**Hand-cranked differential gear model: product brief**

**Who needs it and why**
- Schools and engineering colleges that teach how a car's rear axle lets its two wheels turn at different speeds.
- Students should discover this with their own hands, on a working open bevel differential.

**What it must show**
- The drive turns through a right angle, as in a car, and slows down: 3 to 4.5 turns of the hand to one of the carrier.
- With one output held, the other makes two turns for each turn of the carrier.
- With the crank held, the outputs turn equally and in opposite directions.
- A class can see from 5 m which outputs and which inner gears are turning. The gears stay open to view.

**Use**
- One student cranks at up to 60 turns a minute and brakes an output with the other hand.
- With 1 N m of drag on the carrier, the handle needs at most 10 N.
- Dry classroom, many hands, no care beyond a drop of oil.

**Abuse it must survive**
- A hand stops the carrier at its rim with 100 N while the crank is still being pushed.
- 80 N in any direction on the handle, or sideways on the end of an output shaft.

**Size and mass**
- Stands on any plain bench and fixes to nothing.
- Fits a shelf space 350 mm wide, 300 mm deep and 210 mm high, with every moving part at its widest.
- At most 4 kg, so that a teacher can carry it in one hand.
- Moving parts clear the base and the bench by at least 5 mm.

**Business**
- 200 a year, in lots of 20 to 50, from a small workshop that also makes other models.
- Works cost at most €250.

---

**What the hands do to it**

The worst twist comes from a hand that stops the carrier. The brief says 100 N at the rim; I size for 120 N. With a carrier 94 mm across that is 120 × 0.047 = 5.6 N m, or about 1.5 N m at the crank behind a reduction near 3.7. For knocks on the handle and shaft ends I take 100 N instead of 80.

The other demands concern sight and room. The gears must stay open, four separate rotations must be readable, and all of it must turn inside 350 × 300 × 210 mm.

**An open ring between two posts**

A closed cage would hide the gears, so the carrier is a plain steel ring, 94 mm outside, 78 mm inside and 22 mm wide, with one gear on each of four arms. It turns between two posts on hollow journals, and the half shafts run out through these.

The side gears have 16 teeth and the planets 12, at module 2.75. Planets of 16 teeth would push each side gear 5.5 mm further out. Its back, now 34 mm from the middle, would reach 39.5 mm and foul the ring's 39 mm bore radius. Equal side gears give the two-to-one and the equal-and-opposite demonstrations exactly.

The planets spin in opposite directions, so one rod through both can't carry a pointer for each. Each planet gets its own 6 mm spindle, and a loose spacer tube keeps the inner ends in line. Four pointers, reaching 31 mm from their axes, show the motion: green on the half shafts, red and yellow on the planets.

The planet pointers set the axle height. Their rounded tips sweep a radius of 78.1 mm. With the axle 85 mm over the board, 6.9 mm is left; an axle at 80 mm would leave under 2 mm.

**Getting the drive in without blocking the view**

In a car the crown wheel is bolted to the carrier. Here, the same 92 mm wheel against the ring's side, 46.5 mm from the middle, would hide the centre from anyone within about 45° of the axle. Outside the right post its back stands 99.5 mm out and hides only about 25°. So the wheel goes there and turns the ring through a long drive sleeve, with the half shaft running inside it. This costs one long turned piece and keeps the view from front, back and above open.

The wheel has 52 teeth and the pinion 14, at module 1.75: 3.71 to 1. At stall the tooth force is 5.57 N m / 42.6 mm = 131 N, which bends the 6 mm wide teeth at 131 / (6 × 1.64 × 0.3), or about 45 MPa, with 1.64 mm as the module at mid-face and 0.3 as a cautious form factor. Aluminium carries that. A 3 mm key joins hub and sleeve: 5.57 N m / 6 mm = 930 N on a flank of 1.2 × 13 mm is 60 MPa.

The pinion has to stay in mesh at the end of a long reach. Borne only in the bracket's 18 mm boss, with 0.04 mm of play, it would rock 0.02 + 0.04 × 45.4/18 = 0.12 mm each way, more than half of the 0.2 mm backlash. I therefore carry a bearing tube from the boss right up to the pinion. The bearing is 56 mm long, the teeth stand 7 mm beyond it, and the rock falls to 0.025 mm.

The crank radius is 47 mm. One newton metre on the carrier needs 1 / 3.71 / 0.047 = 5.7 N at the grip before friction. A 30 mm crank would need 9 N, which leaves too little for friction under the 10 N limit.

**A light board that holds steel posts**

A 6 mm steel plate of 300 × 240 mm weighs 3.4 kg, and everything above it about 2.1 kg, so it breaks the 4 kg limit. Painted 24 mm plywood weighs about 1.2 kg.

Each post is a 20 mm square bar with a tenon driven into a tight mortise. An M6 screw from below clamps 12 mm of wood between the post's shoulder and a large washer. The tenon is only 10.5 mm long, so a thin or shrunk board is still clamped. Wood lets a post lean a little, so each post bears on a land just 6 mm long: with 0.04 mm of play it can lean 0.38° before it binds.

Wood also shrinks as it dries. Four points of moisture, at about 0.3% of the thickness each, take 0.14 mm off the clamped 12 mm. A plain screw stretches by less than 0.01 mm, so its clamp would go with the wood. Each post screw therefore presses on a pair of disc springs, 31.5 mm across, between two large washers. Tightened, they push with 1,670 N, and after 0.14 mm still with 1,500 N. At 10 mm from the post's middle to the shoulder's edge, that resists 15 N m at the very most. Washers, springs and head stand 10.5 mm high in 12 mm recesses, which is why the board is 24 mm thick. An 18 mm board would leave 6 mm recesses, and one washer and the head fill 5.3 mm of those.

**Shafts with holes through them**

A cross screw holds each pointer, which leaves less than a third of a 6 mm shaft's bending strength. On the left half shaft, 100 N at the end acts 23.5 mm from that hole: 2,350 N mm / 5.9 mm³ = 400 MPa. That is about where free-cutting steel yields, so half shafts and spindles are tempered 42CrMo4. Sleeves, bushes and most other small turned steel pieces stay in free-cutting steel.

**Two hundred a year for €250**

Moulds and dies don't pay at this number, so most pieces are sawn, turned and milled from stock bar and tube. Only the bracket and the crank, whose shapes would waste bar, are sand-cast in iron, with draft, and with stock where the bracket's foot is milled.

The cost aim decides the teeth as well. They are milled with simple cutters. The crown wheel's gaps are straight vees, cut by a 60° cutter run along each root, and the pinion's flanks are shaped to suit. Side gears, pinion and crown wheel are painted before their teeth are cut, so no flank carries paint. Bright steel is nickel-plated against fingerprints.

Screws, washers, disc springs, shims, key, clips, spring pins, dowels and nuts are bought in standard sizes.

**Putting it together**

1. Both sleeves are pressed into the ring up to their shoulders and locked with screws.
2. Spacer, planets and side gears lie in mesh in a bench cradle, and the ring is lowered over them.
3. The half shafts go in with their clips. Then come the planet bushes, the spindles and their spring pins. Only now does the carrier leave the cradle.
4. Shims and posts slide on, and both posts are driven into the board and screwed from below, with the disc springs under the screws' heads. Freshly clamped wood sets, so these screws are tightened again after a week, before the model is packed.
5. The crown wheel, pressed on its hub, slides over the key. The half shaft's clip is about 11 mm across and passes through the hub's 12 mm bore.
6. The bracket, complete with tube, pinion shaft and crank, goes onto two dowels while the crown wheel is held back. The wheel is then slid up to its backlash and locked. This is the only mesh set by hand.
7. The pointers go on last.

**Against the brief**

- Reduction of 3 to 4.5: met, 3.71.
- Two-to-one and equal-and-opposite outputs: met by the tooth counts.
- Readable from 5 m: to be tested with the guards on.
- At most 10 N at the handle: about 7 N expected with friction; to be tested.
- 60 turns a minute with one output braked: met. The carrier makes 16 turns and the free output 32, and no shaft slides in its bore faster than 0.03 m/s, which is slow for oiled steel.
- 100 N at the carrier's rim: met by calculation for the key, at 60 MPa of the steel's 400 MPa, and for the crown wheel's teeth, at about 45 MPa of the aluminium's 240 MPa. Not shown for the knurled press seats and the crank's screw: the drive sleeve's seat in the ring passes 5.57 N m / 5 mm = 1,110 N. Their hold must be worked out before release. The slack it opens is described below.
- 80 N on handle and shaft ends: met by calculation at 100 N for the shafts; not yet for the grip's pin and the posts, and still to be worked out for the bracket and its screws. The worst shaft section sees 400 MPa, in tempered steel that yields above 650 MPa. With the push on the middle of the grip, its pin's thread sees at most 100 N × 24.7 mm / 10.7 mm³ = 230 MPa. At the grip's outer end even 80 N × 44.7 mm / 10.7 mm³ gives 334 MPa, and tightening adds to it, so the pin must become tempered 42CrMo4 too. The right post takes up to 170 N × 85 mm = 14.5 N m of tipping, and its screw's clamp resists 17 N m, or 15 N m once the wood has shrunk by 0.14 mm. But that is with the post tipping about its shoulder's very edge. The 3 mm of shoulder beside the tenon would press on the plywood with 1,500 N / (3 × 20 mm²) = 25 MPa, and across its layers it gives way at roughly 10 MPa. The tight tenon would have to take the rest, and no sum shows that it can. Each post therefore needs a wider steel foot on the board, proved by a pull on a model with a dried board.
- Shelf space: met. With pointers and crank at their widest it takes about 303 × 258 × 187 mm.
- At most 4 kg: about 3.3 kg estimated; to be weighed with the guards and the posts' wider feet, which it leaves out.
- 5 mm clearance: met, 6.9 mm under the planet pointers.
- Loose on a plain bench: nothing reaches below the board; whether 3.3 kg stays put under the crank is to be tested.
- €250: not costed; a lot has to be priced, guards included, before release. Bar stock, simple cutters and only two castings serve it.

The weak spot is the post in wood. At stall I estimate that the left post leans up to 0.5 mm at the axle, and that the drive's backlash opens to about 0.9 mm until the load comes off. The teeth work 3.15 mm deep, so they shouldn't skip, but students will feel the slack. A tie bar would let the right post share the load, but it would have to pass outside the planet pointers' 78 mm sweep, so I leave it out. The posts' wider feet must cut the lean instead, and a stalled model has to show that the teeth hold. With all bearing play taken up, the differential's own meshes may show about 0.5 mm.

The disc springs follow the wood by 0.18 mm before the clamp falls to the 1,450 N that 14.5 N m needs. Drying takes 0.14 mm of that, and how far the wood goes on setting over the years isn't known. The post screws may therefore still need tightening. The bracket's foot screws will: they clamp 7 mm of wood without springs, and drying takes 0.08 mm of it. Their nuts are tightened again with the post screws, but before release they need small disc springs too, with longer screws, for which their recess has 10 mm to spare. The aim of no care beyond a drop of oil counts as missed until these are in and a trial on dried boards shows that both clamps last. The teeth are unguarded and can nip a finger. Before any model goes to a school, clear guards with holes for oil must keep fingers out of the drive's mesh and the differential's. Still to be worked out are a cover that turns with the ring and leaves its rim free to hold, a hood that lets the crown wheel slide up to its backlash, and gaps too narrow for a finger. A side gear can also be fitted a quarter turn wrong, so the assembler has to see the shaft's flat through the hole before each grub screw goes in. The drawing still lacks the guards, the posts' wider feet, the tempered grip pin and the foot screws' springs.

design.py (build123d, millimetres) builds the pieces and their assembly, and ends with product, the parts list, where each made piece names the folder of its shop programs. Its other words: bodies: what moves as one, the first standing still; joins: how the copies of a body hold; joints: a tree, each at 0 in the pose drawn; couples: gears, screws, belts and cables; order: each copy with the way it comes from, and how far; show: about six seconds of the product at work; yearly: how many are made in a year; spec: the ratings, loads, sizes and flows of such a product; aside: pushed off its place meanwhile.

FILE: design.py
"""Hand-cranked teaching model of an open bevel differential."""
from math import acos, asin, atan, atan2, cos, degrees, hypot, pi, radians, sin, sqrt, tan

from build123d import *


# Fits
PLAY = 0.06  # off a thin shaft that runs in a reamed bore
CLOSE = 0.04  # off the journals that keep the drive in mesh, and off seats that slip in
FLOAT = 0.1  # end float
PRESS = 0.02  # on a seat that is pressed in, before its straight knurl is raised
WOOD_PRESS = 0.1  # off a hole in the board that steel is driven into
FLAT, FLAT_W = 0.5, 6  # depth and length of the flats under clamp screws
EDGE = 0.4
PIN_CENTRE = 2.5  # centre hole for the lathe
DRAFT = 1.5
M3, M4, M5, M6, M8 = 3, 4, 5, 6, 8
PITCH = {M3: 0.5, M4: 0.7, M5: 0.8, M6: 1}
CLEAR = {M3: 3.2, M4: 4.5}

# Board and posts
BOARD_W, BOARD_D, BOARD_EDGE = 300, 240, 1
BOARD_T = 24
POST_SINK, POST_SINK_D, FOOT_SINK, FOOT_SINK_W = 12, 33, 17, 14  # recesses under the board; a post's also centres its disc springs
CENTRE_X, AXLE_Y, AXLE_H = -23, 56, 85  # the middle of the differential, over the board
POST, POST_H = 20, 96
TENON, TENON_R, TENON_LEAD = 14, 3.5, 0.8  # a post's foot goes through the board
TENON_GAP = 1.5  # a tenon ends short of its washer, so that the screw clamps a thin or shrunk board too
TENON_L = BOARD_T - POST_SINK - TENON_GAP
POST_THREAD, POST_DRILL = 16, 20
POST_LAND, POST_RELIEF_D = 6, 12.5  # a short bearing at the outer face lets a post lean without binding

# Carrier; places along its four arms count from its middle
RING_D, RING_BORE, RING_W = 94, 78, 22
RING_SCREW_AT = (RING_D + RING_BORE) / 4
SEAT_D = 10  # of sleeves and bushes, in the ring
SHOULDER_AT = RING_D / 2 - FLAT  # their shoulders and the shims bear on four flats of the ring
SHIM_D, SHIM_T = 18, 1  # picked in steps of 0.1 to leave the carrier its float
POST_AT = SHOULDER_AT + SHIM_T + POST / 2
SLEEVE_D, BUSH_D, SPACER_D, SHAFT_D = 12, 11.5, 11, 6
LEFT_SLEEVE_END, BUSH_END = 79, 58
LEFT_SHAFT_END, RIGHT_SHAFT_END = 112, 154
LEFT_POINTER_AT, RIGHT_POINTER_AT, PLANET_POINTER_AT = 83.5, 132, BUSH_END + 0.5
SHAFT_HOLE_TURN = -40  # of a half shaft's cross hole from its flat
SPINDLE_AT = 2  # the two spindles end inside the spacer
SLEEVE_LAND, SLEEVE_RELIEF_D = 60, 6.2  # the drive sleeve is reamed only from the side gear's end
CLIP_BORE, CLIP_D, CLIP_T, CLIP_MOUTH, CLIP_GROOVE = 5, 11, 0.7, 4.1, 0.75  # DIN 6799 5, a half shaft's inward stop on its sleeve's end

# Pointers
POINTER_D, POINTER_L, POINTER_SCREW_AT = 13, 13.5, 5
GREEN_HOLE_TURN, RED_HOLE_TURN, YELLOW_HOLE_TURN = 90, 130, -150  # of the cross screw from the flag
FLAG_L, FLAG_T, FLAG_TIP_D, FLAG_R = 31, 6.5, 9, 1

# Gears; places along a gear count from the apex of its cones
BACKLASH = 0.2  # at each mesh
SIDE_TEETH, PLANET_TEETH, DIFF_MODULE, DIFF_FACE, DIFF_PRESSURE = 16, 12, 2.75, 9, 25
CROWN_TEETH, PINION_TEETH, DRIVE_MODULE, DRIVE_FACE = 52, 14, 1.75, 6
DRIVE_PRESSURE = 31.5  # pointed teeth: what a 60 degree cutter leaves along the crown wheel's sloping root
DIFF_ADDENDUM, DRIVE_ADDENDUM = 1, 0.9  # in modules
DRIVE_SHIFT = 0.2  # in modules, onto the crown wheel and off the pinion, whose gaps then take the cutter deep enough
SIDE_FOOT, PLANET_FOOT, PINION_FOOT = 0.75, 0.68, 0.78  # in modules under the pitch cone, where the round root begins
SIDE_RIM_D, SIDE_RIM_END, SIDE_HUB_D, SIDE_BACK, SIDE_SCREW_AT = 43, 24.5, 25, 34, 29.5
DOME_D, PLANET_HUB_D, PLANET_BACK = 26, BUSH_D, 34
CROSS_PIN_D, CROSS_PIN_BORE, CROSS_PIN_L, CROSS_PIN_AT = 2, 1.2, 10, 30.5  # ISO 8752, through a planet's hub and spindle
PINION_BACK_D, PINION_BACK = 16, 49.5  # a short hub to hold it by
PINION_BORE = 6
RIM_R = 1.5
APEX_AT = 123  # the input shaft's axis, from the middle of the differential
CROWN_BACK, RECESS_D, RECESS = 23.5, 78, 2.5
FLANGE_D, FLANGE_T, NECK_D = 27, 2.5, 25
HUB_D, HUB_LEAD, HUB_END, HUB_SCREW_AT = 22, 0.2, 2, 6  # the crown hub in and beyond the wheel
KEY, KEY_L, KEY_AT, KEYSEAT, KEYWAY = 3, 16, 12, 1.8, 1.4  # DIN 6885 A, between drive sleeve and crown hub

# Input shaft, bracket and crank; places count from the crown wheel's apex
TUBE_D, INPUT_D = 12, 8  # the black tube stands still, and carries the input shaft right up to the pinion
BOSS_AT, BOSS_D, BOSS_L = 88, 29, 18
FOOT_W, FOOT_T, FOOT_BACK, FOOT_FRONT = 34, 6, 12, -25  # from the boss's back face
FOOT_HOLE_X, FOOT_HOLE_Y = 8, -8
DOWEL_D, DOWEL_L, DOWEL_X, DOWEL_Y, DOWEL_HOLE = 4, 16, 12, 6.5, 9  # keep the teeth from slewing the bracket
FOOT_SEAT_Y = -3  # the foot is milled flat up to here for the screw heads
UPRIGHT_T, UPRIGHT_TOP_W, UPRIGHT_LEAN, CAST_R = 10, 24, 16, 3
STOCK = 2  # cast on where a face is machined
WASHERS = {M4: (4.3, 12, 1), M6: (6.6, 22, 2), M8: (9, 28, 3)}  # DIN 9021 for M4, ISO 7094 for the others: bore, across, thick
CRANK_AT = BOSS_AT + BOSS_L + 2 * WASHERS[M8][2] + FLOAT / 2
CRANK_HUB_D, CRANK_HUB_L, CRANK_SCREW_AT = 23, 16, 8
CRANK_R, EYE_D, EYE_AT, EYE_L = 47, 12, 11.5, 8
ARM = [(6, 4.5, 7.5, 19), (13, 4.5, 7.5, 18), (20, 7.5, 8.5, 17), (27, 12, 8.5, 16), (33, 15.5, 8, 14), (40, 15.5, 7, 12), (46, 15.5, 6.5, 10)]  # radius, offset, thickness, width
GRIP_D, GRIP_L, COLLAR_D, COLLAR_L = 11, 40, 10.5, 4.5
GRIP_BORE, GRIP_GAP, COLLAR_BORE, PIN_THREAD = 8, 0.15, 6.1, M6
PIN_HEAD_D, PIN_HEAD_L, PIN_SLOT_W, PIN_SLOT, PIN_PROUD = 9.5, 3, 1.5, 1.5, 2
PIN_THREAD_L, PIN_SHANK_L = PIN_PROUD + EYE_L + COLLAR_L, GRIP_L + 2 * GRIP_GAP
PIN_L = PIN_THREAD_L + PIN_SHANK_L + PIN_HEAD_L
PIN_RELIEF_D, PIN_RELIEF_L = 4.7, 2  # behind the thread

# Bought screws: thread and length; lengths, and what is under the board
CARRIER_SCREW, GEAR_SCREW, FOOT_SCREW, CRANK_SCREW = (M4, 8), (M4, 10), (M4, 20), (M5, 10)
AXLE_POINTER_SCREW, PLANET_POINTER_SCREW = (M3, 12), (M3, 16)
GEAR_GRUB_L, HUB_GRUB_L = 8, 5
PAN_HEADS = {M3: (5.6, 1.8, 0.8, 0.7), M4: (8, 2.4, 1.2, 1), M5: (9.5, 3, 1.2, 1.2)}  # ISO 1580: across, high, slot wide, slot deep
HEX_FLATS, HEX_H = 7, 2.8  # DIN 933 M4, slotted: under the boss a spanner reaches them, and a screwdriver doesn't
POST_SCREW = (M6, 20, 10.5, 3.3)  # ISO 7380: thread, length, head across, head high
POST_SPRING = (16.3, 31.5, 1.25, 1.59)  # DIN 2093 B: bore, across, thick, and high under a tight post screw; 2.15 high when free
NUT_FLATS, NUT_H, NUT_RING_D, NUT_RING_H = 7, 3.2, 6.6, 1.8  # ISO 10511 M4

CARRIER_TILT, SIDE_TURN, CRANK_TURN = 17, -8, -4
NEAR_TEETH, FAR_TEETH = -3, 2  # the planets' turns, in whole teeth

UP, DOWN = (Align.CENTER, Align.CENTER, Align.MIN), (Align.CENTER, Align.CENTER, Align.MAX)


class Bevel:
    """Straight bevel teeth about z. The apex is the origin, the gear lies above it, and a gap faces +x."""

    def __init__(self, teeth, mate, module, face, pressure, addendum, foot=None, shift=0):
        """addendum, shift and foot (where the involute ends in a round root) in modules; without a foot the gaps are vees."""
        self.teeth, self.module, self.pressure, self.foot = teeth, module, radians(pressure), foot
        self.cone = atan2(teeth, mate)
        self.heel = module * hypot(teeth, mate) / 2
        self.toe = self.heel - face
        self.addendum = (addendum + shift) * module
        self.half_gap = (pi * module + BACKLASH) / 4 - shift * module * tan(self.pressure)
        self.heel_tip = self.point(self.addendum, self.heel)
        self.toe_tip = self.point(self.addendum, self.toe)
        self.dish = self.point(-1.6 * module, self.toe)

    def point(self, height, reach):
        """Radius and z, at a distance from the apex, of the line that passes the heel so high over the pitch cone."""
        rise = height * reach / self.heel
        return reach * sin(self.cone) + rise * cos(self.cone), reach * cos(self.cone) - rise * sin(self.cone)

    def back_cone(self, d):
        """Radius and z where the heel's cone comes down to a diameter."""
        return self.point((d / 2 - self.heel * sin(self.cone)) / cos(self.cone), self.heel)

    def flank(self, height):
        """A point of the spherical involute in the heel's section: across the gap, and over the pitch cone."""
        base = asin(sin(self.cone) * cos(self.pressure))
        polar = self.cone + atan(height / self.heel)
        here, at_pitch = (acos(cos(a) / cos(base)) / sin(base) - acos(tan(base) / tan(a)) for a in (polar, self.cone))
        turn = self.half_gap / (self.heel * sin(self.cone)) + here - at_pitch
        x, y, z = sin(polar) * cos(turn), sin(polar) * sin(turn), cos(polar)
        length = self.heel / (x * sin(self.cone) + z * cos(self.cone))
        return y * length, (x * cos(self.cone) - z * sin(self.cone)) * length

    def gap(self):
        """One tooth gap, which narrows toward the apex."""
        top = self.addendum + 0.1 * self.module
        with BuildSketch() as section:
            with BuildLine():
                if self.foot:
                    low = -self.foot * self.module
                    side = [self.flank(low + (top - low) * k / 5) for k in range(6)]
                    Spline(side)
                    CenterArc((0, side[0][1]), side[0][0], 0, -180)
                    Spline([(-u, v) for u, v in side])
                else:
                    side = [(0, -self.half_gap / tan(self.pressure)), (self.half_gap + top * tan(self.pressure), top)]
                    Polyline((-side[1][0], top), *side)
                Polyline(side[-1], (0, top + self.module), (-side[-1][0], side[-1][1]))
            make_face()
        along = Vector(sin(self.cone), 0, cos(self.cone))
        with BuildPart() as gap:
            for reach in (self.toe - 1, self.heel + 4):
                with BuildSketch(Plane(along * reach, (0, -1, 0), along)):
                    add(section.sketch)
                    scale(by=reach / self.heel, about=(0, 0, 0))
            loft(ruled=True)
        return gap.part


SIDE = Bevel(SIDE_TEETH, PLANET_TEETH, DIFF_MODULE, DIFF_FACE, DIFF_PRESSURE, DIFF_ADDENDUM, SIDE_FOOT)
PLANET = Bevel(PLANET_TEETH, SIDE_TEETH, DIFF_MODULE, DIFF_FACE, DIFF_PRESSURE, DIFF_ADDENDUM, PLANET_FOOT)
CROWN = Bevel(CROWN_TEETH, PINION_TEETH, DRIVE_MODULE, DRIVE_FACE, DRIVE_PRESSURE, DRIVE_ADDENDUM, shift=DRIVE_SHIFT)
PINION = Bevel(PINION_TEETH, CROWN_TEETH, DRIVE_MODULE, DRIVE_FACE, DRIVE_PRESSURE, DRIVE_ADDENDUM, PINION_FOOT, -DRIVE_SHIFT)

# Outlines of the blanks behind the teeth, as (radius, z); a third number is the radius of an arc to the next point
SIDE_REAR = [SIDE.back_cone(SIDE_RIM_D), (SIDE_RIM_D / 2, SIDE_RIM_END - RIM_R, RIM_R), (SIDE_RIM_D / 2 - RIM_R, SIDE_RIM_END), (SIDE_HUB_D / 2, SIDE_RIM_END),
             (SIDE_HUB_D / 2, SIDE_BACK - EDGE), (SIDE_HUB_D / 2 - EDGE, SIDE_BACK)]
DOME_R = hypot(*PLANET.back_cone(DOME_D))  # about the apex
PLANET_REAR = [(*PLANET.back_cone(DOME_D), DOME_R), (PLANET_HUB_D / 2, sqrt(DOME_R**2 - PLANET_HUB_D**2 / 4)),
               (PLANET_HUB_D / 2, PLANET_BACK - EDGE), (PLANET_HUB_D / 2 - EDGE, PLANET_BACK)]
PINION_REAR = [PINION.back_cone(PINION_BACK_D), (PINION_BACK_D / 2, PINION_BACK)]
CROWN_REAR = [(CROWN.heel_tip[0], CROWN_BACK - RIM_R, RIM_R), (CROWN.heel_tip[0] - RIM_R, CROWN_BACK), (RECESS_D / 2, CROWN_BACK), (RECESS_D / 2 - RECESS, CROWN_BACK - RECESS)]

# Where the pieces on the arms begin, and how long they are
SLEEVE_AT, BUSH_AT, SHAFT_AT = SIDE_BACK + FLOAT / 2, PLANET_BACK + FLOAT / 2, SIDE.dish[1]
DRIVE_SLEEVE_END, INPUT_AT, TUBE_AT = APEX_AT - HUB_END, PINION.dish[1], PINION_BACK + FLOAT / 2
DRIVE_SLEEVE_L, TUBE_L = DRIVE_SLEEVE_END - SLEEVE_AT, BOSS_AT + BOSS_L - TUBE_AT
LEFT_SHAFT_L, RIGHT_SHAFT_L = LEFT_SHAFT_END - SHAFT_AT, RIGHT_SHAFT_END - SHAFT_AT
SPINDLE_L = PLANET_POINTER_AT + POINTER_L - SPINDLE_AT
SPACER_L = 2 * PLANET.dish[1] - FLOAT

# Stepped pieces from the inner end, as (diameter, end); a sleeve's pilot leads its seat into the ring
SLEEVE_SEAT = [(SEAT_D - CLOSE, RING_BORE / 2 - SLEEVE_AT), (SEAT_D + PRESS, SHOULDER_AT - SLEEVE_AT)]
LEFT_SLEEVE_STEPS = [*SLEEVE_SEAT, (SLEEVE_D - CLOSE, LEFT_SLEEVE_END - SLEEVE_AT)]
DRIVE_SLEEVE_STEPS = [*SLEEVE_SEAT, (SLEEVE_D - CLOSE, DRIVE_SLEEVE_L)]
BUSH_STEPS = [(SEAT_D - CLOSE, SHOULDER_AT - BUSH_AT), (BUSH_D, BUSH_END - BUSH_AT)]
INPUT_STEPS = [(PINION_BORE + PRESS, PINION_BACK - INPUT_AT), (INPUT_D - CLOSE, CRANK_AT + CRANK_HUB_L - INPUT_AT)]

# Their flats and the keyseat, as (place, height over the axis); grooves and cross holes
SLEEVE_FLAT, BUSH_FLAT = ((RING_SCREW_AT - at, SEAT_D / 2 - FLAT) for at in (SLEEVE_AT, BUSH_AT))
SHAFT_FLAT = (SIDE_SCREW_AT - SHAFT_AT, (SHAFT_D - PLAY) / 2 - FLAT)
INPUT_FLAT = (CRANK_AT + CRANK_SCREW_AT - INPUT_AT, INPUT_D / 2 - FLAT)
KEY_FLOOR = (APEX_AT - KEY_AT - SLEEVE_AT, SLEEVE_D / 2 - KEYSEAT)
LEFT_GROOVE, RIGHT_GROOVE = (at + FLOAT / 2 - SHAFT_AT for at in (LEFT_SLEEVE_END, DRIVE_SLEEVE_END))
LEFT_SHAFT_HOLE, RIGHT_SHAFT_HOLE = (at + POINTER_SCREW_AT - SHAFT_AT for at in (LEFT_POINTER_AT, RIGHT_POINTER_AT))
SPINDLE_HOLE, SPINDLE_PIN = PLANET_POINTER_AT + POINTER_SCREW_AT - SPINDLE_AT, CROSS_PIN_AT - SPINDLE_AT

POST_PLACES = [(CENTRE_X - POST_AT, AXLE_Y), (CENTRE_X + POST_AT + FLOAT, AXLE_Y)]  # the drive's thrust keeps the carrier on the left post
POST_SPRING_AT = POST_SINK - WASHERS[M6][2]  # two springs, outer edge to outer edge, between two washers
LOW_WASHER_AT = POST_SPRING_AT - 2 * POST_SPRING[3]
BRACKET_X, BRACKET_Y = CENTRE_X + APEX_AT, AXLE_Y - BOSS_AT
DOWEL_PLACES = [(BRACKET_X + way * DOWEL_X, BRACKET_Y + DOWEL_Y) for way in (-1, 1)]
FOOT_PLACES = [(BRACKET_X + way * FOOT_HOLE_X, BRACKET_Y + FOOT_HOLE_Y) for way in (-1, 1)]


def radial(z, turn=0, out=0):
    """A place whose z axis points away from the piece's axis."""
    return Rot(Z=turn) * Pos(out, 0, z) * Rot(Y=90)


def centre_hole(d):
    return Solid.make_cone(d / 2, 0, d / 2 / tan(radians(30)))


def make_base():
    with BuildPart() as base:
        Box(BOARD_W, BOARD_D, BOARD_T, align=UP)
        chamfer(base.edges().group_by(Axis.Z)[-1], BOARD_EDGE)
        with BuildSketch(), Locations(*POST_PLACES):
            RectangleRounded(TENON - WOOD_PRESS, TENON - WOOD_PRESS, TENON_R - WOOD_PRESS / 2)
        extrude(amount=BOARD_T, mode=Mode.SUBTRACT)
        with Locations(*POST_PLACES):
            Hole(POST_SINK_D / 2, POST_SINK)
        with BuildSketch(), Locations((BRACKET_X, BRACKET_Y + FOOT_HOLE_Y)):
            SlotCenterToCenter(2 * FOOT_HOLE_X, FOOT_SINK_W)
        extrude(amount=FOOT_SINK, mode=Mode.SUBTRACT)
        with Locations(*FOOT_PLACES):
            Hole(CLEAR[M4] / 2)
        with Locations(*[(x, y, BOARD_T) for x, y in DOWEL_PLACES]):
            Hole((DOWEL_D - WOOD_PRESS) / 2, DOWEL_HOLE)
    return base.part


def make_post():
    """Its shoulder stands on z = 0, and +x faces the ring."""
    with BuildPart() as post:
        Box(POST, POST, POST_H, align=UP)
        with BuildSketch():
            RectangleRounded(TENON, TENON, TENON_R)
        extrude(amount=-TENON_L)
        chamfer(post.edges().group_by(Axis.Z)[0], TENON_LEAD)
        with Locations(radial(AXLE_H, out=POST / 2)):
            CounterBoreHole(SLEEVE_D / 2, POST_RELIEF_D / 2, POST - POST_LAND)
        with Locations((0, 0, -TENON_L)):
            Hole(M6 / 2, POST_THREAD)
            Hole((M6 - PITCH[M6]) / 2, POST_DRILL)
    return post.part


def make_ring():
    with BuildPart() as ring:
        Cylinder(RING_D / 2, RING_W)
        Hole(RING_BORE / 2)
        chamfer(ring.edges().filter_by(GeomType.CIRCLE), EDGE)
        Box(2 * SHOULDER_AT, 2 * SHOULDER_AT, RING_W, mode=Mode.INTERSECT)
        with Locations(*[radial(0, turn, SHOULDER_AT) for turn in (0, 90, 180, 270)]):
            CounterSinkHole(SEAT_D / 2, SEAT_D / 2 + EDGE, RING_W, counter_sink_angle=90)
        with PolarLocations(RING_SCREW_AT, 4):
            Cylinder(M4 / 2, RING_W / 2, align=UP, mode=Mode.SUBTRACT)
    return ring.part


def rod(*steps, flat=None, bore=0):
    """A shaft or sleeve of (diameter, end) steps, with chamfered ends and a flat on its +x side."""
    with BuildPart() as part:
        for (d, end), (_, start) in zip(steps, ((0, 0), *steps)):
            with Locations((0, 0, start)):
                Cylinder(d / 2, end - start, align=UP)
        rims = part.edges().filter_by(GeomType.CIRCLE).sort_by(Axis.Z)
        chamfer([rims[0], rims[-1]], EDGE)
        if bore:
            Hole(bore / 2)
        if flat:
            with Locations(radial(flat[0], out=flat[1])):
                Box(FLAT_W, SLEEVE_D, SLEEVE_D, align=UP, mode=Mode.SUBTRACT)
    return part.part


def make_left_sleeve():
    return rod(*LEFT_SLEEVE_STEPS, flat=SLEEVE_FLAT, bore=SHAFT_D)


def make_key():
    with BuildPart() as key:
        with BuildSketch():
            SlotOverall(KEY_L, KEY)
        extrude(amount=KEY)
    return key.part

def make_drive_sleeve():
    with BuildPart() as sleeve:
        add(rod(*DRIVE_SLEEVE_STEPS, flat=SLEEVE_FLAT, bore=SHAFT_D))
        with Locations((0, 0, SLEEVE_LAND)):
            Cylinder(SLEEVE_RELIEF_D / 2, DRIVE_SLEEVE_L, align=UP, mode=Mode.SUBTRACT)
        with Locations(radial(KEY_FLOOR[0], out=KEY_FLOOR[1])):
            add(make_key(), mode=Mode.SUBTRACT)
    return sleeve.part


def make_planet_bush():
    return rod(*BUSH_STEPS, flat=BUSH_FLAT, bore=SHAFT_D)


def make_spacer():
    return rod((SPACER_D, SPACER_L), bore=SHAFT_D)


def half_shaft(length, groove_at, hole_at):
    with BuildPart() as shaft:
        add(rod((SHAFT_D - PLAY, length), flat=SHAFT_FLAT))
        with Locations((0, 0, groove_at)):
            add(make_washer(CLIP_BORE, CLIP_D, CLIP_GROOVE), mode=Mode.SUBTRACT)
        with Locations(radial(hole_at, SHAFT_HOLE_TURN)):
            Hole(M3 / 2)
    return shaft.part


def make_left_shaft():
    return half_shaft(LEFT_SHAFT_L, LEFT_GROOVE, LEFT_SHAFT_HOLE)


def make_right_shaft():
    return half_shaft(RIGHT_SHAFT_L, RIGHT_GROOVE, RIGHT_SHAFT_HOLE)


def make_planet_spindle():
    with BuildPart() as spindle:
        add(rod((SHAFT_D - PLAY, SPINDLE_L)))
        with Locations(radial(SPINDLE_PIN, 90)):
            Hole(CROSS_PIN_D / 2)
        with Locations(radial(SPINDLE_HOLE)):
            Hole(M3 / 2)
    return spindle.part


def mouth(bore, z):
    """The chamfer of a gear's bore, which leads a knurl in and clears a shoulder's radius."""
    return (bore / 2 + EDGE, z), (bore / 2, z - EDGE)


def bevel_gear(teeth, bore, rear):
    """A blank, dished at the small end of its teeth, less the gaps."""
    with BuildPart() as gear:
        outline = [(bore / 2, teeth.dish[1]), teeth.dish, teeth.toe_tip, teeth.heel_tip, *rear, *mouth(bore, rear[-1][1])]
        with BuildSketch(Plane.XZ):
            with BuildLine():
                for (r, z, *arc), end in zip(outline, outline[1:] + outline[:1]):
                    if arc:
                        RadiusArc((r, z), end[:2], -arc[0])
                    else:
                        Line((r, z), end[:2])
            make_face()
        revolve(axis=Axis.Z)
        gap = teeth.gap()
        with PolarLocations(0, teeth.teeth):
            add(gap, mode=Mode.SUBTRACT)
    return gear.part

def make_side_gear():
    with BuildPart() as gear:
        add(bevel_gear(SIDE, SHAFT_D, SIDE_REAR))
        with Locations(radial(SIDE_SCREW_AT), radial(SIDE_SCREW_AT, 90)):
            Cylinder(M4 / 2, SIDE_HUB_D, align=UP, mode=Mode.SUBTRACT)
    return gear.part


def make_planet_gear():
    with BuildPart() as gear:
        add(bevel_gear(PLANET, SHAFT_D, PLANET_REAR))
        with Locations(radial(CROSS_PIN_AT, 90)):
            Hole(CROSS_PIN_D / 2)
    return gear.part


def make_pinion():
    return bevel_gear(PINION, PINION_BORE, PINION_REAR)


def make_crown_wheel():
    return bevel_gear(CROWN, HUB_D, CROWN_REAR)


def make_crown_hub():
    """Pressed into the crown wheel up to its neck; z counts from the wheel's apex."""
    with BuildPart() as hub:
        steps = (HUB_END, CROWN.dish[1], CROWN_BACK - RECESS, CROWN_BACK, CROWN_BACK + FLANGE_T)
        for d, start, end in zip((HUB_D - HUB_LEAD, HUB_D + PRESS, NECK_D, FLANGE_D), steps, steps[1:]):
            with Locations((0, 0, start)):
                Cylinder(d / 2, end - start, align=UP)
        chamfer(hub.edges().sort_by(Axis.Z)[0], EDGE)
        fillet(hub.edges().sort_by(Axis.Z)[-1], FLANGE_T / 2)
        Hole(SLEEVE_D / 2)
        Box(SLEEVE_D / 2 + KEYWAY, KEY, steps[-1], align=(Align.MIN, Align.CENTER, Align.MIN), mode=Mode.SUBTRACT)
        with Locations(radial(HUB_SCREW_AT)):
            Cylinder(M4 / 2, HUB_D, align=UP, mode=Mode.SUBTRACT)
    return hub.part


def pointer(hole_turn):
    """A hub and a tapered flag; its screw goes right through hub and shaft."""
    with BuildPart() as part:
        Cylinder(POINTER_D / 2, POINTER_L, align=UP)
        with BuildSketch(Plane.XY.offset(POINTER_L - FLAG_T)):
            with BuildLine():
                tip = FLAG_L - FLAG_TIP_D / 2
                lean = degrees(acos((POINTER_D - FLAG_TIP_D) / 2 / tip))
                heel, nose = CenterArc((0, 0), POINTER_D / 2, lean, 360 - 2 * lean), CenterArc((tip, 0), FLAG_TIP_D / 2, -lean, 2 * lean)
                Line(heel @ 0, nose @ 1)
                Line(heel @ 1, nose @ 0)
            make_face()
        extrude(amount=FLAG_T)
        fillet(part.edges().group_by(Axis.Z)[-1], FLAG_R)
        Hole(SHAFT_D / 2)
        with Locations(radial(POINTER_SCREW_AT, hole_turn)):
            Hole(CLEAR[M3] / 2)
    return part.part


def make_green_pointer():
    return pointer(GREEN_HOLE_TURN)


def make_red_pointer():
    return pointer(RED_HOLE_TURN)


def make_yellow_pointer():
    return pointer(YELLOW_HOLE_TURN)


def make_input_shaft():
    return rod(*INPUT_STEPS, flat=INPUT_FLAT)


def make_bearing_tube():
    return rod((TUBE_D + PRESS, TUBE_L), bore=INPUT_D)


def bracket_casting():
    """Foot, leaning upright and boss, parted at x = 0. The foot's sole and seat still have their stock."""
    top, knee = FOOT_BACK - UPRIGHT_LEAN, (FOOT_BACK - UPRIGHT_T, FOOT_T + STOCK)
    with BuildPart() as casting:
        with BuildSketch(Plane.YZ) as side:
            Polygon((FOOT_FRONT, -STOCK), (FOOT_BACK, -STOCK), (FOOT_BACK, FOOT_T), (top, AXLE_H), (top - UPRIGHT_T, AXLE_H), knee, (FOOT_FRONT, knee[1]), align=None)
            fillet(side.vertices().sort_by_distance((*knee, 0))[0], CAST_R)
        extrude(amount=FOOT_W / 2, both=True, taper=DRAFT)
        with BuildSketch(Plane.XZ):
            with BuildLine():
                Polyline((0, -STOCK), (FOOT_W / 2, -STOCK), (FOOT_W / 2, knee[1] + CAST_R), (UPRIGHT_TOP_W / 2, AXLE_H), (0, AXLE_H))
                mirror(about=Plane.YZ)
            make_face()
        extrude(amount=FOOT_W, both=True, mode=Mode.INTERSECT)
        fillet(casting.edges().filter_by(Axis.Z).group_by(Axis.Y)[1], CAST_R)  # the foot's front corners
        with BuildSketch(Plane.XZ), Locations((0, AXLE_H)):
            Circle(BOSS_D / 2)
        extrude(amount=BOSS_L)
    return casting.part


def make_bracket():
    with BuildPart() as bracket:
        add(bracket_casting())
        split(bisect_by=Plane.XY)
        with Locations((0, FOOT_SEAT_Y, FOOT_T)):  # seat for the screw heads
            Box(2 * FOOT_W, FOOT_W, 2 * STOCK, align=(Align.CENTER, Align.MAX, Align.MIN), mode=Mode.SUBTRACT)
        with Locations(radial(AXLE_H, 90)):
            Hole(TUBE_D / 2)
        with Locations(*[(way * FOOT_HOLE_X, FOOT_HOLE_Y, FOOT_T) for way in (-1, 1)]):
            Hole(CLEAR[M4] / 2, FOOT_T)
        with Locations(*[(way * DOWEL_X, DOWEL_Y) for way in (-1, 1)]):
            Hole(DOWEL_D / 2, DOWEL_HOLE)
        chamfer(bracket.edges().filter_by(GeomType.CIRCLE).filter_by(lambda e: abs(e.radius - TUBE_D / 2) < 0.01).sort_by(Axis.Y)[-1], EDGE)
    return bracket.part


def crank_casting():
    """Hub, cranked oval arm and eye, parted at y = 0."""
    with BuildPart() as casting:
        for radius, offset, thickness, width in ARM:
            with BuildSketch(Plane.YZ.offset(radius)), Locations((0, offset)):
                Ellipse(width / 2, thickness / 2)
        loft()
        Cylinder(CRANK_HUB_D / 2, CRANK_HUB_L, align=UP)
        with Locations((CRANK_R, 0, EYE_AT)):
            Cylinder(EYE_D / 2, EYE_L, align=UP)
    return casting.part


def make_crank():
    with BuildPart() as crank:
        add(crank_casting())
        fillet(crank.edges().filter_by(GeomType.CIRCLE).sort_by_distance((0, 0, CRANK_HUB_L))[0], RIM_R)
        Hole(INPUT_D / 2)
        with Locations((CRANK_R, 0)):
            Hole(PIN_THREAD / 2)
        with Locations(radial(CRANK_SCREW_AT, 90)):
            Cylinder(M5 / 2, CRANK_HUB_D, align=UP, mode=Mode.SUBTRACT)
    return crank.part


def make_grip():
    return rod((GRIP_D, GRIP_L), bore=GRIP_BORE)


def make_grip_collar():
    return rod((COLLAR_D, COLLAR_L), bore=COLLAR_BORE)


def make_grip_pin():
    """A shoulder screw: it draws the collar tight against the crank's eye and leaves the grip free."""
    with BuildPart() as pin:
        steps = (0, PIN_THREAD_L - PIN_RELIEF_L, PIN_THREAD_L, PIN_L - PIN_HEAD_L, PIN_L)
        for d, start, end in zip((PIN_THREAD, PIN_RELIEF_D, GRIP_BORE - PLAY, PIN_HEAD_D), steps, steps[1:]):
            with Locations((0, 0, start)):
                Cylinder(d / 2, end - start, align=UP)
        chamfer(pin.edges().sort_by(Axis.Z)[0], PITCH[PIN_THREAD])
        chamfer(pin.edges().sort_by(Axis.Z)[-1], EDGE)
        add(centre_hole(PIN_CENTRE), mode=Mode.SUBTRACT)
        with Locations((0, 0, PIN_L)):
            Box(PIN_SLOT_W, PIN_HEAD_D, PIN_SLOT, align=DOWN, mode=Mode.SUBTRACT)
    return pin.part


def make_slotted_screw(d, length, hexagon=False):
    head_d, head_h, slot_w, slot = PAN_HEADS[d]
    with BuildPart() as screw:
        if hexagon:
            head_h = HEX_H
            with BuildSketch():
                RegularPolygon(HEX_FLATS / 2, 6, major_radius=False, rotation=30)
            extrude(amount=head_h)
        else:
            Cylinder(head_d / 2, head_h, align=UP)
            fillet(screw.edges().sort_by(Axis.Z)[-1], head_h / 2)
        Cylinder(d / 2, length, align=DOWN)
        chamfer(screw.edges().sort_by(Axis.Z)[0], 0.6 * PITCH[d])
        with Locations((0, 0, head_h)):
            Box(slot_w, 2 * head_d, slot, align=DOWN, mode=Mode.SUBTRACT)
    return screw.part


def make_socket_screw(d, length, head_d=0, head_h=0):
    """A button head screw, or without a head a grub screw."""
    with BuildPart() as screw:
        if head_d:
            Cylinder(head_d / 2, head_h, align=UP)
            fillet(screw.edges().sort_by(Axis.Z)[-1], 0.8 * head_h)
        Cylinder(d / 2, length, align=DOWN)
        chamfer(screw.edges().sort_by(Axis.Z)[0], 0.6 * PITCH[d])
        with BuildSketch(Plane.XY.offset(head_h)):
            RegularPolygon(d / 3 if head_d else d / 4, 6, major_radius=False)
        extrude(amount=-d / 2, mode=Mode.SUBTRACT)
    return screw.part


def make_nut():
    with BuildPart() as nut:
        with BuildSketch():
            RegularPolygon(NUT_FLATS / 2, 6, major_radius=False)
        extrude(amount=NUT_H)
        Cylinder(NUT_RING_D / 2, NUT_H + NUT_RING_H, align=UP)
        Hole(M4 / 2)
    return nut.part


def make_washer(bore, d, t):
    with BuildPart() as washer:
        Cylinder(d / 2, t, align=UP)
        Hole(bore / 2)
    return washer.part


def make_disc_spring():
    """As its post screw presses it: the inner edge stands on z = 0, and the outer edge is raised."""
    bore, d, t, high = POST_SPRING
    with BuildPart() as spring:
        with BuildSketch(Plane.XZ):
            Polygon((bore / 2, 0), (bore / 2 + EDGE, 0), (d / 2, high - t), (d / 2, high), (d / 2 - EDGE, high), (bore / 2, t), align=None)
        revolve(axis=Axis.Z)
    return spring.part


def make_spring_pin():
    with BuildPart() as pin:
        Cylinder(CROSS_PIN_D / 2, CROSS_PIN_L)
        Hole(CROSS_PIN_BORE / 2)
    return pin.part


def make_clip():
    with BuildPart() as clip:
        add(make_washer(CLIP_BORE, CLIP_D, CLIP_T))
        Box(CLIP_D, CLIP_MOUTH, CLIP_T, align=(Align.MAX, Align.CENTER, Align.MIN), mode=Mode.SUBTRACT)
    return clip.part


CENTRE = Vector(CENTRE_X, AXLE_Y, BOARD_T + AXLE_H)
APEX = CENTRE + (APEX_AT, 0, 0)
CARRIER = Pos(CENTRE) * Rot(X=CARRIER_TILT)
LEFT, NEAR, RIGHT, FAR = (CARRIER * Rot(Z=turn) * Rot(Y=-90) for turn in (0, 90, 180, 270))  # z points outward
left, right = LEFT * Rot(Z=SIDE_TURN), RIGHT * Rot(Z=SIDE_TURN + 180)
near, far = (arm * Rot(Z=((teeth + 0.5) * 360 - SIDE_TURN * SIDE_TEETH) / PLANET_TEETH) for arm, teeth in ((NEAR, NEAR_TEETH), (FAR, FAR_TEETH)))
pointers = [left * Pos(Z=LEFT_POINTER_AT) * Rot(Z=SHAFT_HOLE_TURN), right * Pos(Z=RIGHT_POINTER_AT) * Rot(Z=SHAFT_HOLE_TURN),
            near * Pos(Z=PLANET_POINTER_AT), far * Pos(Z=PLANET_POINTER_AT)]  # x points to the screw's head
HUB = LEFT * Pos(Z=-APEX_AT)
INPUT = Pos(APEX) * Rot(X=90)
CRANK = INPUT * Rot(Z=CRANK_TURN) * Pos(Z=CRANK_AT)
EYE = CRANK * Pos(CRANK_R, 0, EYE_AT + EYE_L)

if __name__ == "__main__":
    side_gear, planet_gear, spindle, bush = make_side_gear(), make_planet_gear(), make_planet_spindle(), make_planet_bush()
    post, green_pointer = make_post(), make_green_pointer()
    carrier_screw, gear_screw = make_slotted_screw(*CARRIER_SCREW), make_slotted_screw(*GEAR_SCREW)
    foot_screw, gear_grub = make_slotted_screw(*FOOT_SCREW, hexagon=True), make_socket_screw(M4, GEAR_GRUB_L)
    assembly = Compound(children=[
        Location() * make_base(),  # Base-1
        *[Pos(x, y, BOARD_T) * Rot(Z=turn) * post for (x, y), turn in zip(POST_PLACES, (0, 180))],  # Post
        *[Pos(x, y, z) * Rot(X=180) * make_washer(*WASHERS[M6]) for z in (POST_SINK, LOW_WASHER_AT) for x, y in POST_PLACES],  # Post washer
        *[Pos(x, y, z) * Rot(X=turn) * make_disc_spring() for z, turn in ((POST_SPRING_AT, 180), (LOW_WASHER_AT, 0)) for x, y in POST_PLACES],  # Post spring
        *[Pos(x, y, LOW_WASHER_AT - WASHERS[M6][2]) * Rot(X=180) * make_socket_screw(*POST_SCREW) for x, y in POST_PLACES],  # Post screw
        CARRIER * make_ring(),  # Carrier ring-1
        *[arm * Pos(Z=SHOULDER_AT) * make_washer(SLEEVE_D, SHIM_D, SHIM_T) for arm in (LEFT, RIGHT)],  # Shim
        LEFT * Pos(Z=SLEEVE_AT) * make_left_sleeve(),  # Left sleeve-1
        RIGHT * Pos(Z=SLEEVE_AT) * make_drive_sleeve(),  # Drive sleeve-1
        *[arm * Pos(Z=BUSH_AT) * bush for arm in (NEAR, FAR)],  # Planet bush
        *[arm * radial(RING_SCREW_AT, out=SLEEVE_FLAT[1] + CARRIER_SCREW[1]) * Rot(Z=slot) * carrier_screw
          for arm, slot in ((LEFT, 45), (RIGHT, 90), (NEAR, -40), (FAR, 0))],  # Carrier screw
        left * Rot(Z=-90) * side_gear,  # Side gear-1
        right * side_gear,  # Side gear-2
        left * Pos(Z=SHAFT_AT) * make_left_shaft(),  # Left half shaft-1
        right * Pos(Z=SHAFT_AT) * make_right_shaft(),  # Right half shaft-1
        *[shaft * Pos(Z=SHAFT_AT + at) * make_clip() for shaft, at in ((left, LEFT_GROOVE), (right, RIGHT_GROOVE))],  # Shaft clip
        *[shaft * radial(SIDE_SCREW_AT, out=SHAFT_FLAT[1] + GEAR_GRUB_L) * gear_grub for shaft in (left, right)],  # Gear grub screw
        *[shaft * radial(SIDE_SCREW_AT, turn, (SHAFT_D - PLAY) / 2 + GEAR_SCREW[1]) * gear_screw for shaft, turn in ((left, -90), (right, 90))],  # Gear screw
        *[arm * planet_gear for arm in (near, far)],  # Planet gear
        *[arm * Pos(Z=SPINDLE_AT) * spindle for arm in (near, far)],  # Planet spindle
        *[arm * radial(CROSS_PIN_AT, 90) * make_spring_pin() for arm in (near, far)],  # Planet pin
        FAR * Pos(Z=-SPACER_L / 2) * make_spacer(),  # Spacer-1
        pointers[0] * Rot(Z=180 - GREEN_HOLE_TURN) * green_pointer,  # Green pointer-1
        pointers[1] * Rot(Z=-GREEN_HOLE_TURN) * green_pointer,  # Green pointer-2
        pointers[2] * Rot(Z=-YELLOW_HOLE_TURN) * make_yellow_pointer(),  # Yellow pointer-1
        pointers[3] * Rot(Z=-RED_HOLE_TURN) * make_red_pointer(),  # Red pointer-1
        *[place * radial(POINTER_SCREW_AT, out=POINTER_D / 2) * make_slotted_screw(*AXLE_POINTER_SCREW) for place in pointers[:2]],  # Short pointer screw
        *[place * radial(POINTER_SCREW_AT, out=POINTER_D / 2) * make_slotted_screw(*PLANET_POINTER_SCREW) for place in pointers[2:]],  # Long pointer screw

        Pos(APEX) * Rot(Y=-90) * Rot(Z=-90) * make_crown_wheel(),  # Crown wheel-1
        HUB * make_crown_hub(),  # Crown hub-1
        HUB * radial(KEY_AT, out=KEY_FLOOR[1]) * make_key(),  # Key-1
        HUB * radial(HUB_SCREW_AT, out=KEY_FLOOR[1] + KEY + HUB_GRUB_L) * make_socket_screw(M4, HUB_GRUB_L),  # Hub grub screw-1
        Pos(BRACKET_X, BRACKET_Y, BOARD_T) * make_bracket(),  # Bracket-1
        *[Pos(x, y, BOARD_T - DOWEL_L / 2) * rod((DOWEL_D, DOWEL_L)) for x, y in DOWEL_PLACES],  # Dowel
        *[Pos(x, y, BOARD_T + FOOT_T) * Rot(Z=100) * foot_screw for x, y in FOOT_PLACES],  # Foot screw
        *[Pos(x, y, FOOT_SINK) * Rot(X=180) * make_washer(*WASHERS[M4]) for x, y in FOOT_PLACES],  # Foot washer
        *[Pos(x, y, FOOT_SINK - WASHERS[M4][2]) * Rot(X=180) * make_nut() for x, y in FOOT_PLACES],  # Foot nut
        INPUT * Pos(Z=TUBE_AT) * make_bearing_tube(),  # Bearing tube-1
        INPUT * Rot(Z=180 / PINION_TEETH) * make_pinion(),  # Pinion-1
        INPUT * Rot(Z=CRANK_TURN + 90) * Pos(Z=INPUT_AT) * make_input_shaft(),  # Input shaft-1
        *[CRANK * Pos(Z=-k * WASHERS[M8][2]) * make_washer(*WASHERS[M8]) for k in (2, 1)],  # Crank washer
        CRANK * make_crank(),  # Crank-1
        CRANK * radial(CRANK_SCREW_AT, 90, INPUT_FLAT[1] + CRANK_SCREW[1]) * make_slotted_screw(*CRANK_SCREW),  # Crank screw-1
        EYE * make_grip_collar(),  # Grip collar-1
        EYE * Pos(Z=COLLAR_L + GRIP_GAP) * make_grip(),  # Grip-1
        EYE * Pos(Z=-EYE_L - PIN_PROUD) * Rot(Z=20) * make_grip_pin(),  # Grip pin-1
    ])


def made(folder, material, finish, **more):
    return {"folder": folder, "material": material, "finish": finish, **more}


def thread(d, start, end, x=0, male=True):
    return {"male": male, "d": d, "pitch": PITCH[d], "from": [x, 0, start], "to": [x, 0, end]}


def slotted(size, finish="zinc steel", kind="ISO 1580 slotted pan head"):
    d, length = size[:2]
    return {"bought": f"{kind} screw M{d}x{length}", "material": "steel", "finish": finish, "threads": [thread(d, 0, -length)]}


def large_washer(standard, d):
    return {"bought": f"{standard} large washer for M{d}", "material": "steel", "finish": "zinc steel"}


def way(place, axis=(0, 0, 1)):
    return list((Rot(place.orientation) * Pos(axis)).position)


def put(copies, side, travel):
    return {"put": copies.split(", "), "from": side, "travel": travel}


def hinge(name, on, at, axis, **more):
    return {"name": name, "type": "hinge", "on": on, "moves": name, "at": list(at), "axis": axis, **more}


X, Y, Z = [1, 0, 0], [0, 1, 0], [0, 0, 1]
BACK_X, BACK_Y, BACK_Z = [-1, 0, 0], [0, -1, 0], [0, 0, -1]
RING_UP = way(CARRIER)
DRIVE_RATIO, PLANET_RATIO = PINION_TEETH / CROWN_TEETH, SIDE_TEETH / PLANET_TEETH
CROWN_BACK_OFF = 7  # the crown wheel is slid back this far while the pinion comes down
STEEL, ALUMINIUM = "free-cutting steel 11SMnPb30", "aluminium 6061-T6"
SHAFT_STEEL = "alloy steel 42CrMo4"  # tempered as sold: the cross holes leave a third of a shaft's strength in bending
product = {
    "name": "Hand-cranked differential gear model",
    "yearly": 200,

    "pieces": {
        "Base": made("base", "plywood", "#ddd3ca paint"),
        "Post": made("post", "mild steel S235", "black paint"),
        "Carrier ring": made("carrier_ring", "mild steel S235", "#1766c0 paint"),
        "Left sleeve": made("left_sleeve", STEEL, "nickel"),
        "Drive sleeve": made("drive_sleeve", STEEL, "nickel"),
        "Planet bush": made("planet_bush", STEEL, "nickel"),
        "Spacer": made("spacer", STEEL, "nickel"),
        "Left half shaft": made("left_shaft", SHAFT_STEEL, "nickel"),
        "Right half shaft": made("right_shaft", SHAFT_STEEL, "nickel"),
        "Planet spindle": made("planet_spindle", SHAFT_STEEL, "nickel"),
        "Side gear": made("side_gear", ALUMINIUM, "#1f8a24 paint", inside="aluminium"),
        "Planet gear": made("planet_gear", STEEL, "nickel"),
        "Pinion": made("pinion", STEEL, "#1f8a24 paint", inside="steel"),
        "Crown wheel": made("crown_wheel", ALUMINIUM, "#e8141e paint"),
        "Crown hub": made("crown_hub", STEEL, "nickel"),
        "Green pointer": made("green_pointer", ALUMINIUM, "#22693c paint"),
        "Yellow pointer": made("yellow_pointer", ALUMINIUM, "#fbb414 paint"),
        "Red pointer": made("red_pointer", ALUMINIUM, "#d8282c paint"),
        "Input shaft": made("input_shaft", STEEL, "blackened steel"),
        "Bearing tube": made("bearing_tube", STEEL, "black paint"),
        "Bracket": made("bracket", "cast iron", "black paint"),
        "Crank": made("crank", "cast iron", "black paint", threads=[thread(PIN_THREAD, EYE_AT, EYE_AT + EYE_L, CRANK_R, male=False)]),
        "Grip": made("grip", ALUMINIUM, "aluminium"),
        "Grip collar": made("grip_collar", STEEL, "nickel"),
        "Grip pin": made("grip_pin", STEEL, "nickel", threads=[thread(PIN_THREAD, 0, PIN_THREAD_L - PIN_RELIEF_L)]),
        "Post screw": {"bought": f"ISO7380 M6x{POST_SCREW[1]}"},
        "Post washer": large_washer("ISO 7094", M6),
        "Post spring": {"bought": f"DIN 2093 B disc spring {POST_SPRING[1]}x{POST_SPRING[0]}x{POST_SPRING[2]}", "material": "spring steel", "finish": "steel"},
        "Shim": {"bought": f"DIN 988 shim ring {SLEEVE_D}x{SHIM_D}x{SHIM_T}", "material": "steel", "finish": "steel"},
        "Carrier screw": slotted(CARRIER_SCREW),
        "Gear screw": slotted(GEAR_SCREW, finish="blackened steel"),
        "Gear grub screw": {"bought": f"ISO4026 M4x{GEAR_GRUB_L}", "finish": "blackened steel"},
        "Hub grub screw": {"bought": f"ISO4026 M4x{HUB_GRUB_L}", "finish": "blackened steel"},
        "Key": {"bought": f"DIN 6885 A parallel key {KEY}x{KEY}x{KEY_L}", "material": "steel", "finish": "steel"},
        "Shaft clip": {"bought": f"DIN6799 {CLIP_BORE}", "finish": "zinc steel"},
        "Planet pin": {"bought": f"ISO 8752 spring pin {CROSS_PIN_D}x{CROSS_PIN_L}", "material": "spring steel", "finish": "steel"},
        "Short pointer screw": slotted(AXLE_POINTER_SCREW),
        "Long pointer screw": slotted(PLANET_POINTER_SCREW),
        "Foot screw": slotted(FOOT_SCREW, kind="DIN 933 slotted hexagon head"),
        "Foot washer": large_washer("DIN 9021", M4),
        "Foot nut": {"bought": "ISO10511 M4"},
        "Dowel": {"bought": f"ISO2338 {DOWEL_D}x{DOWEL_L}"},
        "Crank washer": large_washer("ISO 7094", M8),
        "Crank screw": slotted(CRANK_SCREW),
    },
    "bodies": {  # crank washers, shims and spacer are loose on their shafts, and are counted with what they lie against
        "frame": ["Base-1"],
        "crank": ["Input shaft-1", "Pinion-1", "Crank-1", "Crank screw-1", "Crank washer-1", "Crank washer-2", "Grip collar-1", "Grip pin-1"],
        "grip": ["Grip-1"],
        "carrier": ["Carrier ring-1", "Left sleeve-1", "Drive sleeve-1", "Planet bush-1", "Planet bush-2", "Spacer-1", "Shim-1", "Shim-2",
                    *[f"Carrier screw-{k}" for k in (1, 2, 3, 4)], "Crown wheel-1", "Crown hub-1", "Key-1", "Hub grub screw-1"],
        "left shaft": ["Left half shaft-1", "Shaft clip-1", "Side gear-1", "Gear screw-1", "Gear grub screw-1", "Green pointer-1", "Short pointer screw-1"],
        "right shaft": ["Right half shaft-1", "Shaft clip-2", "Side gear-2", "Gear screw-2", "Gear grub screw-2", "Green pointer-2", "Short pointer screw-2"],
        "near planet": ["Planet spindle-1", "Planet gear-1", "Planet pin-1", "Yellow pointer-1", "Long pointer screw-1"],
        "far planet": ["Planet spindle-2", "Planet gear-2", "Planet pin-2", "Red pointer-1", "Long pointer screw-2"],
    },
    "joins": [  # gears, sleeves and tube are pressed on straight knurls; posts and dowels are driven into the board
        ["Pinion-1", "Input shaft-1", "press"], ["Crown wheel-1", "Crown hub-1", "press"], ["Bearing tube-1", "Bracket-1", "press"],
        ["Left sleeve-1", "Carrier ring-1", "press"], ["Drive sleeve-1", "Carrier ring-1", "press"],
        *[[f"Planet pin-{k}", f"{piece}-{k}", "press"] for k in (1, 2) for piece in ("Planet gear", "Planet spindle")],
        *[[f"{piece}-{k}", "Base-1", "press"] for k in (1, 2) for piece in ("Post", "Dowel")],
    ],
    "joints": [
        hinge("crank", "frame", APEX, BACK_Y, holds_by="hand"),  # let go, it sinks until the grip hangs
        hinge("grip", "crank", EYE.position, BACK_Y),
        hinge("carrier", "frame", CENTRE, X),
        hinge("left shaft", "carrier", CENTRE, X, holds_by="hand"),  # neither shaft leads: drag, or a hand on any pointer, sets both
        hinge("right shaft", "carrier", CENTRE, X),
        hinge("near planet", "carrier", CENTRE, way(NEAR)),
        hinge("far planet", "carrier", CENTRE, way(FAR)),
    ],
    "couples": [
        {"follows": "carrier", "drive": "crank", "ratio": DRIVE_RATIO, "between": ["Crown wheel-1", "Pinion-1"]},
        {"follows": "near planet", "drive": "left shaft", "ratio": PLANET_RATIO, "between": ["Planet gear-1", "Side gear-1"]},
        {"follows": "far planet", "drive": "left shaft", "ratio": PLANET_RATIO, "between": ["Planet gear-2", "Side gear-1"]},
        {"follows": "right shaft", "drive": "far planet", "ratio": -1 / PLANET_RATIO, "between": ["Side gear-2", "Planet gear-2"]},
        {"follows": "right shaft", "drive": "near planet", "ratio": -1 / PLANET_RATIO, "between": ["Side gear-2", "Planet gear-1"]},
    ],
    "order": [  # screws get thread-locker (but not post and foot screws, which are tightened again), teeth a wire brush, teeth and bearings oil, and pressed tubes the reamer once more
        {"put": ["Base-1"]},
        {"group": "axle", "steps": [
            {"put": ["Spacer-1"]},  # spacer and gears lie in a cradle on the bench until shafts and spindles hold them
            put("Planet gear-1", way(NEAR), 20),
            put("Planet gear-2", way(FAR), 20),
            put("Side gear-1", BACK_X, 20),
            put("Side gear-2", X, 20),
            put("Gear screw-1", way(left, BACK_Y), 15),  # both gear screws are tightened after the grub screws
            put("Gear screw-2", way(right, Y), 15),
            {"group": "ring", "steps": [
                {"put": ["Carrier ring-1"]},
                put("Left sleeve-1", BACK_X, 20),  # each is pressed up to its shoulder, with an anvil inside the ring
                put("Drive sleeve-1", X, 20),
                put("Carrier screw-1, Carrier screw-2", RING_UP, 15)]},
            put("@ring", RING_UP, 50),
            {"group": "left shaft", "steps": [{"put": ["Left half shaft-1"]}, put("Shaft clip-1", way(left, X), 10)]},
            {"group": "right shaft", "steps": [{"put": ["Right half shaft-1"]}, put("Shaft clip-2", way(right, X), 10)]},
            put("@left shaft", BACK_X, 80),
            put("@right shaft", X, 120),
            put("Gear grub screw-1", way(left, X), 25),  # each with a feeler for the float between clip and sleeve
            put("Gear grub screw-2", way(right, X), 25),
            put("Planet bush-1", way(NEAR), 20),
            put("Planet bush-2", way(FAR), 20),
            put("Carrier screw-3, Carrier screw-4", RING_UP, 15),
            put("Planet spindle-1", way(NEAR), 60),
            put("Planet spindle-2", way(FAR), 60),
            put("Planet pin-1", way(near, Y), 15),
            put("Planet pin-2", way(far, BACK_Y), 15),
            put("Shim-1", BACK_X, 70),
            put("Shim-2", X, 110),
            put("Post-1", BACK_X, 70),
            put("Post-2", X, 110)]},
        put("@axle", Z, 20),
        put("Post washer-1, Post washer-2", BACK_Z, 25),
        put("Post spring-1, Post spring-2", BACK_Z, 25),
        put("Post spring-3, Post spring-4", BACK_Z, 25),
        put("Post washer-3, Post washer-4", BACK_Z, 25),
        put("Post screw-1, Post screw-2", BACK_Z, 35),  # tightened to 2 N m, which the wood bears, and again after a week
        put("Key-1", RING_UP, 10),
        {"group": "crown", "steps": [{"put": ["Crown hub-1"]}, put("Crown wheel-1", X, 30)]},
        put("@crown", X, 65),
        {"group": "drive", "steps": [
            {"put": ["Bracket-1"]},
            put("Bearing tube-1", Y, 25),  # until the press's table stops it, flush with the boss
            {"group": "input", "steps": [{"put": ["Input shaft-1"]}, put("Pinion-1", Y, 15)]},
            put("@input", Y, 85),
            put("Crank washer-1", BACK_Y, 30),
            put("Crank washer-2", BACK_Y, 30),
            put("Crank-1", BACK_Y, 25),
            put("Crank screw-1", way(CRANK, Y), 15),
            {"group": "handle", "steps": [{"put": ["Grip pin-1"]}, put("Grip-1", Y, 60), put("Grip collar-1", Y, 20)]},
            put("@handle", BACK_Y, 20)]},
        put("Dowel-1, Dowel-2", Z, 15),
        {**put("@drive", Z, 140), "aside": {"Crown wheel-1": [-CROWN_BACK_OFF, 0, 0], "Crown hub-1": [-CROWN_BACK_OFF, 0, 0]}},
        put("Foot screw-1, Foot screw-2", Z, 20),  # a spanner holds them from the front while the nuts are tightened
        put("Foot washer-1, Foot washer-2", BACK_Z, 25),
        put("Foot nut-1, Foot nut-2", BACK_Z, 25),
        put("Hub grub screw-1", RING_UP, 50),  # onto the key, with the crown wheel slid up to its backlash: the only mesh that is set by hand
        put("Green pointer-1", BACK_X, 35),
        put("Short pointer screw-1", way(pointers[0], X), 20),
        put("Green pointer-2", X, 35),
        put("Short pointer screw-2", way(pointers[1], X), 20),
        put("Yellow pointer-1", way(NEAR), 20),
        put("Long pointer screw-1", way(pointers[2], X), 20),
        put("Red pointer-1", way(FAR), 20),
        put("Long pointer screw-2", way(pointers[3], X), 20),
    ],
    "show": [
        {"move": {"crank": 720}, "seconds": 2, "steady": True},
        {"move": {"crank": 1440, "left shaft": -720 * DRIVE_RATIO}, "seconds": 2.5, "steady": True},
        {"move": {"left shaft": 0}, "seconds": 1.5},
    ],
    "spec": {
        "work": [{"drive": "crank", "by": "hand", "out": "carrier", "travel": 360 * DRIVE_RATIO, "newtons": 1000}],  # taken at the carrier, whose torque the half shafts share equally
        "loads": [  # the crank stalled by a hand that holds the ring's rim with 120 N; a hand's full force on what stands out
            {"joint": "crank", "newton_metres": 1.5},
            {"on": "Grip-1", "newtons": 100, "way": BACK_Z},
            {"on": "Grip-1", "newtons": 100, "way": BACK_X},
            {"on": "Left half shaft-1", "newtons": 100, "way": BACK_Z, "at": list(CENTRE - (LEFT_SHAFT_END, 0, 0))},
            {"on": "Right half shaft-1", "newtons": 100, "way": BACK_Z, "at": list(CENTRE + (RIGHT_SHAFT_END, 0, 0))},
            {"on": "Carrier ring-1", "newtons": 100, "way": Y},
        ],
    },
}
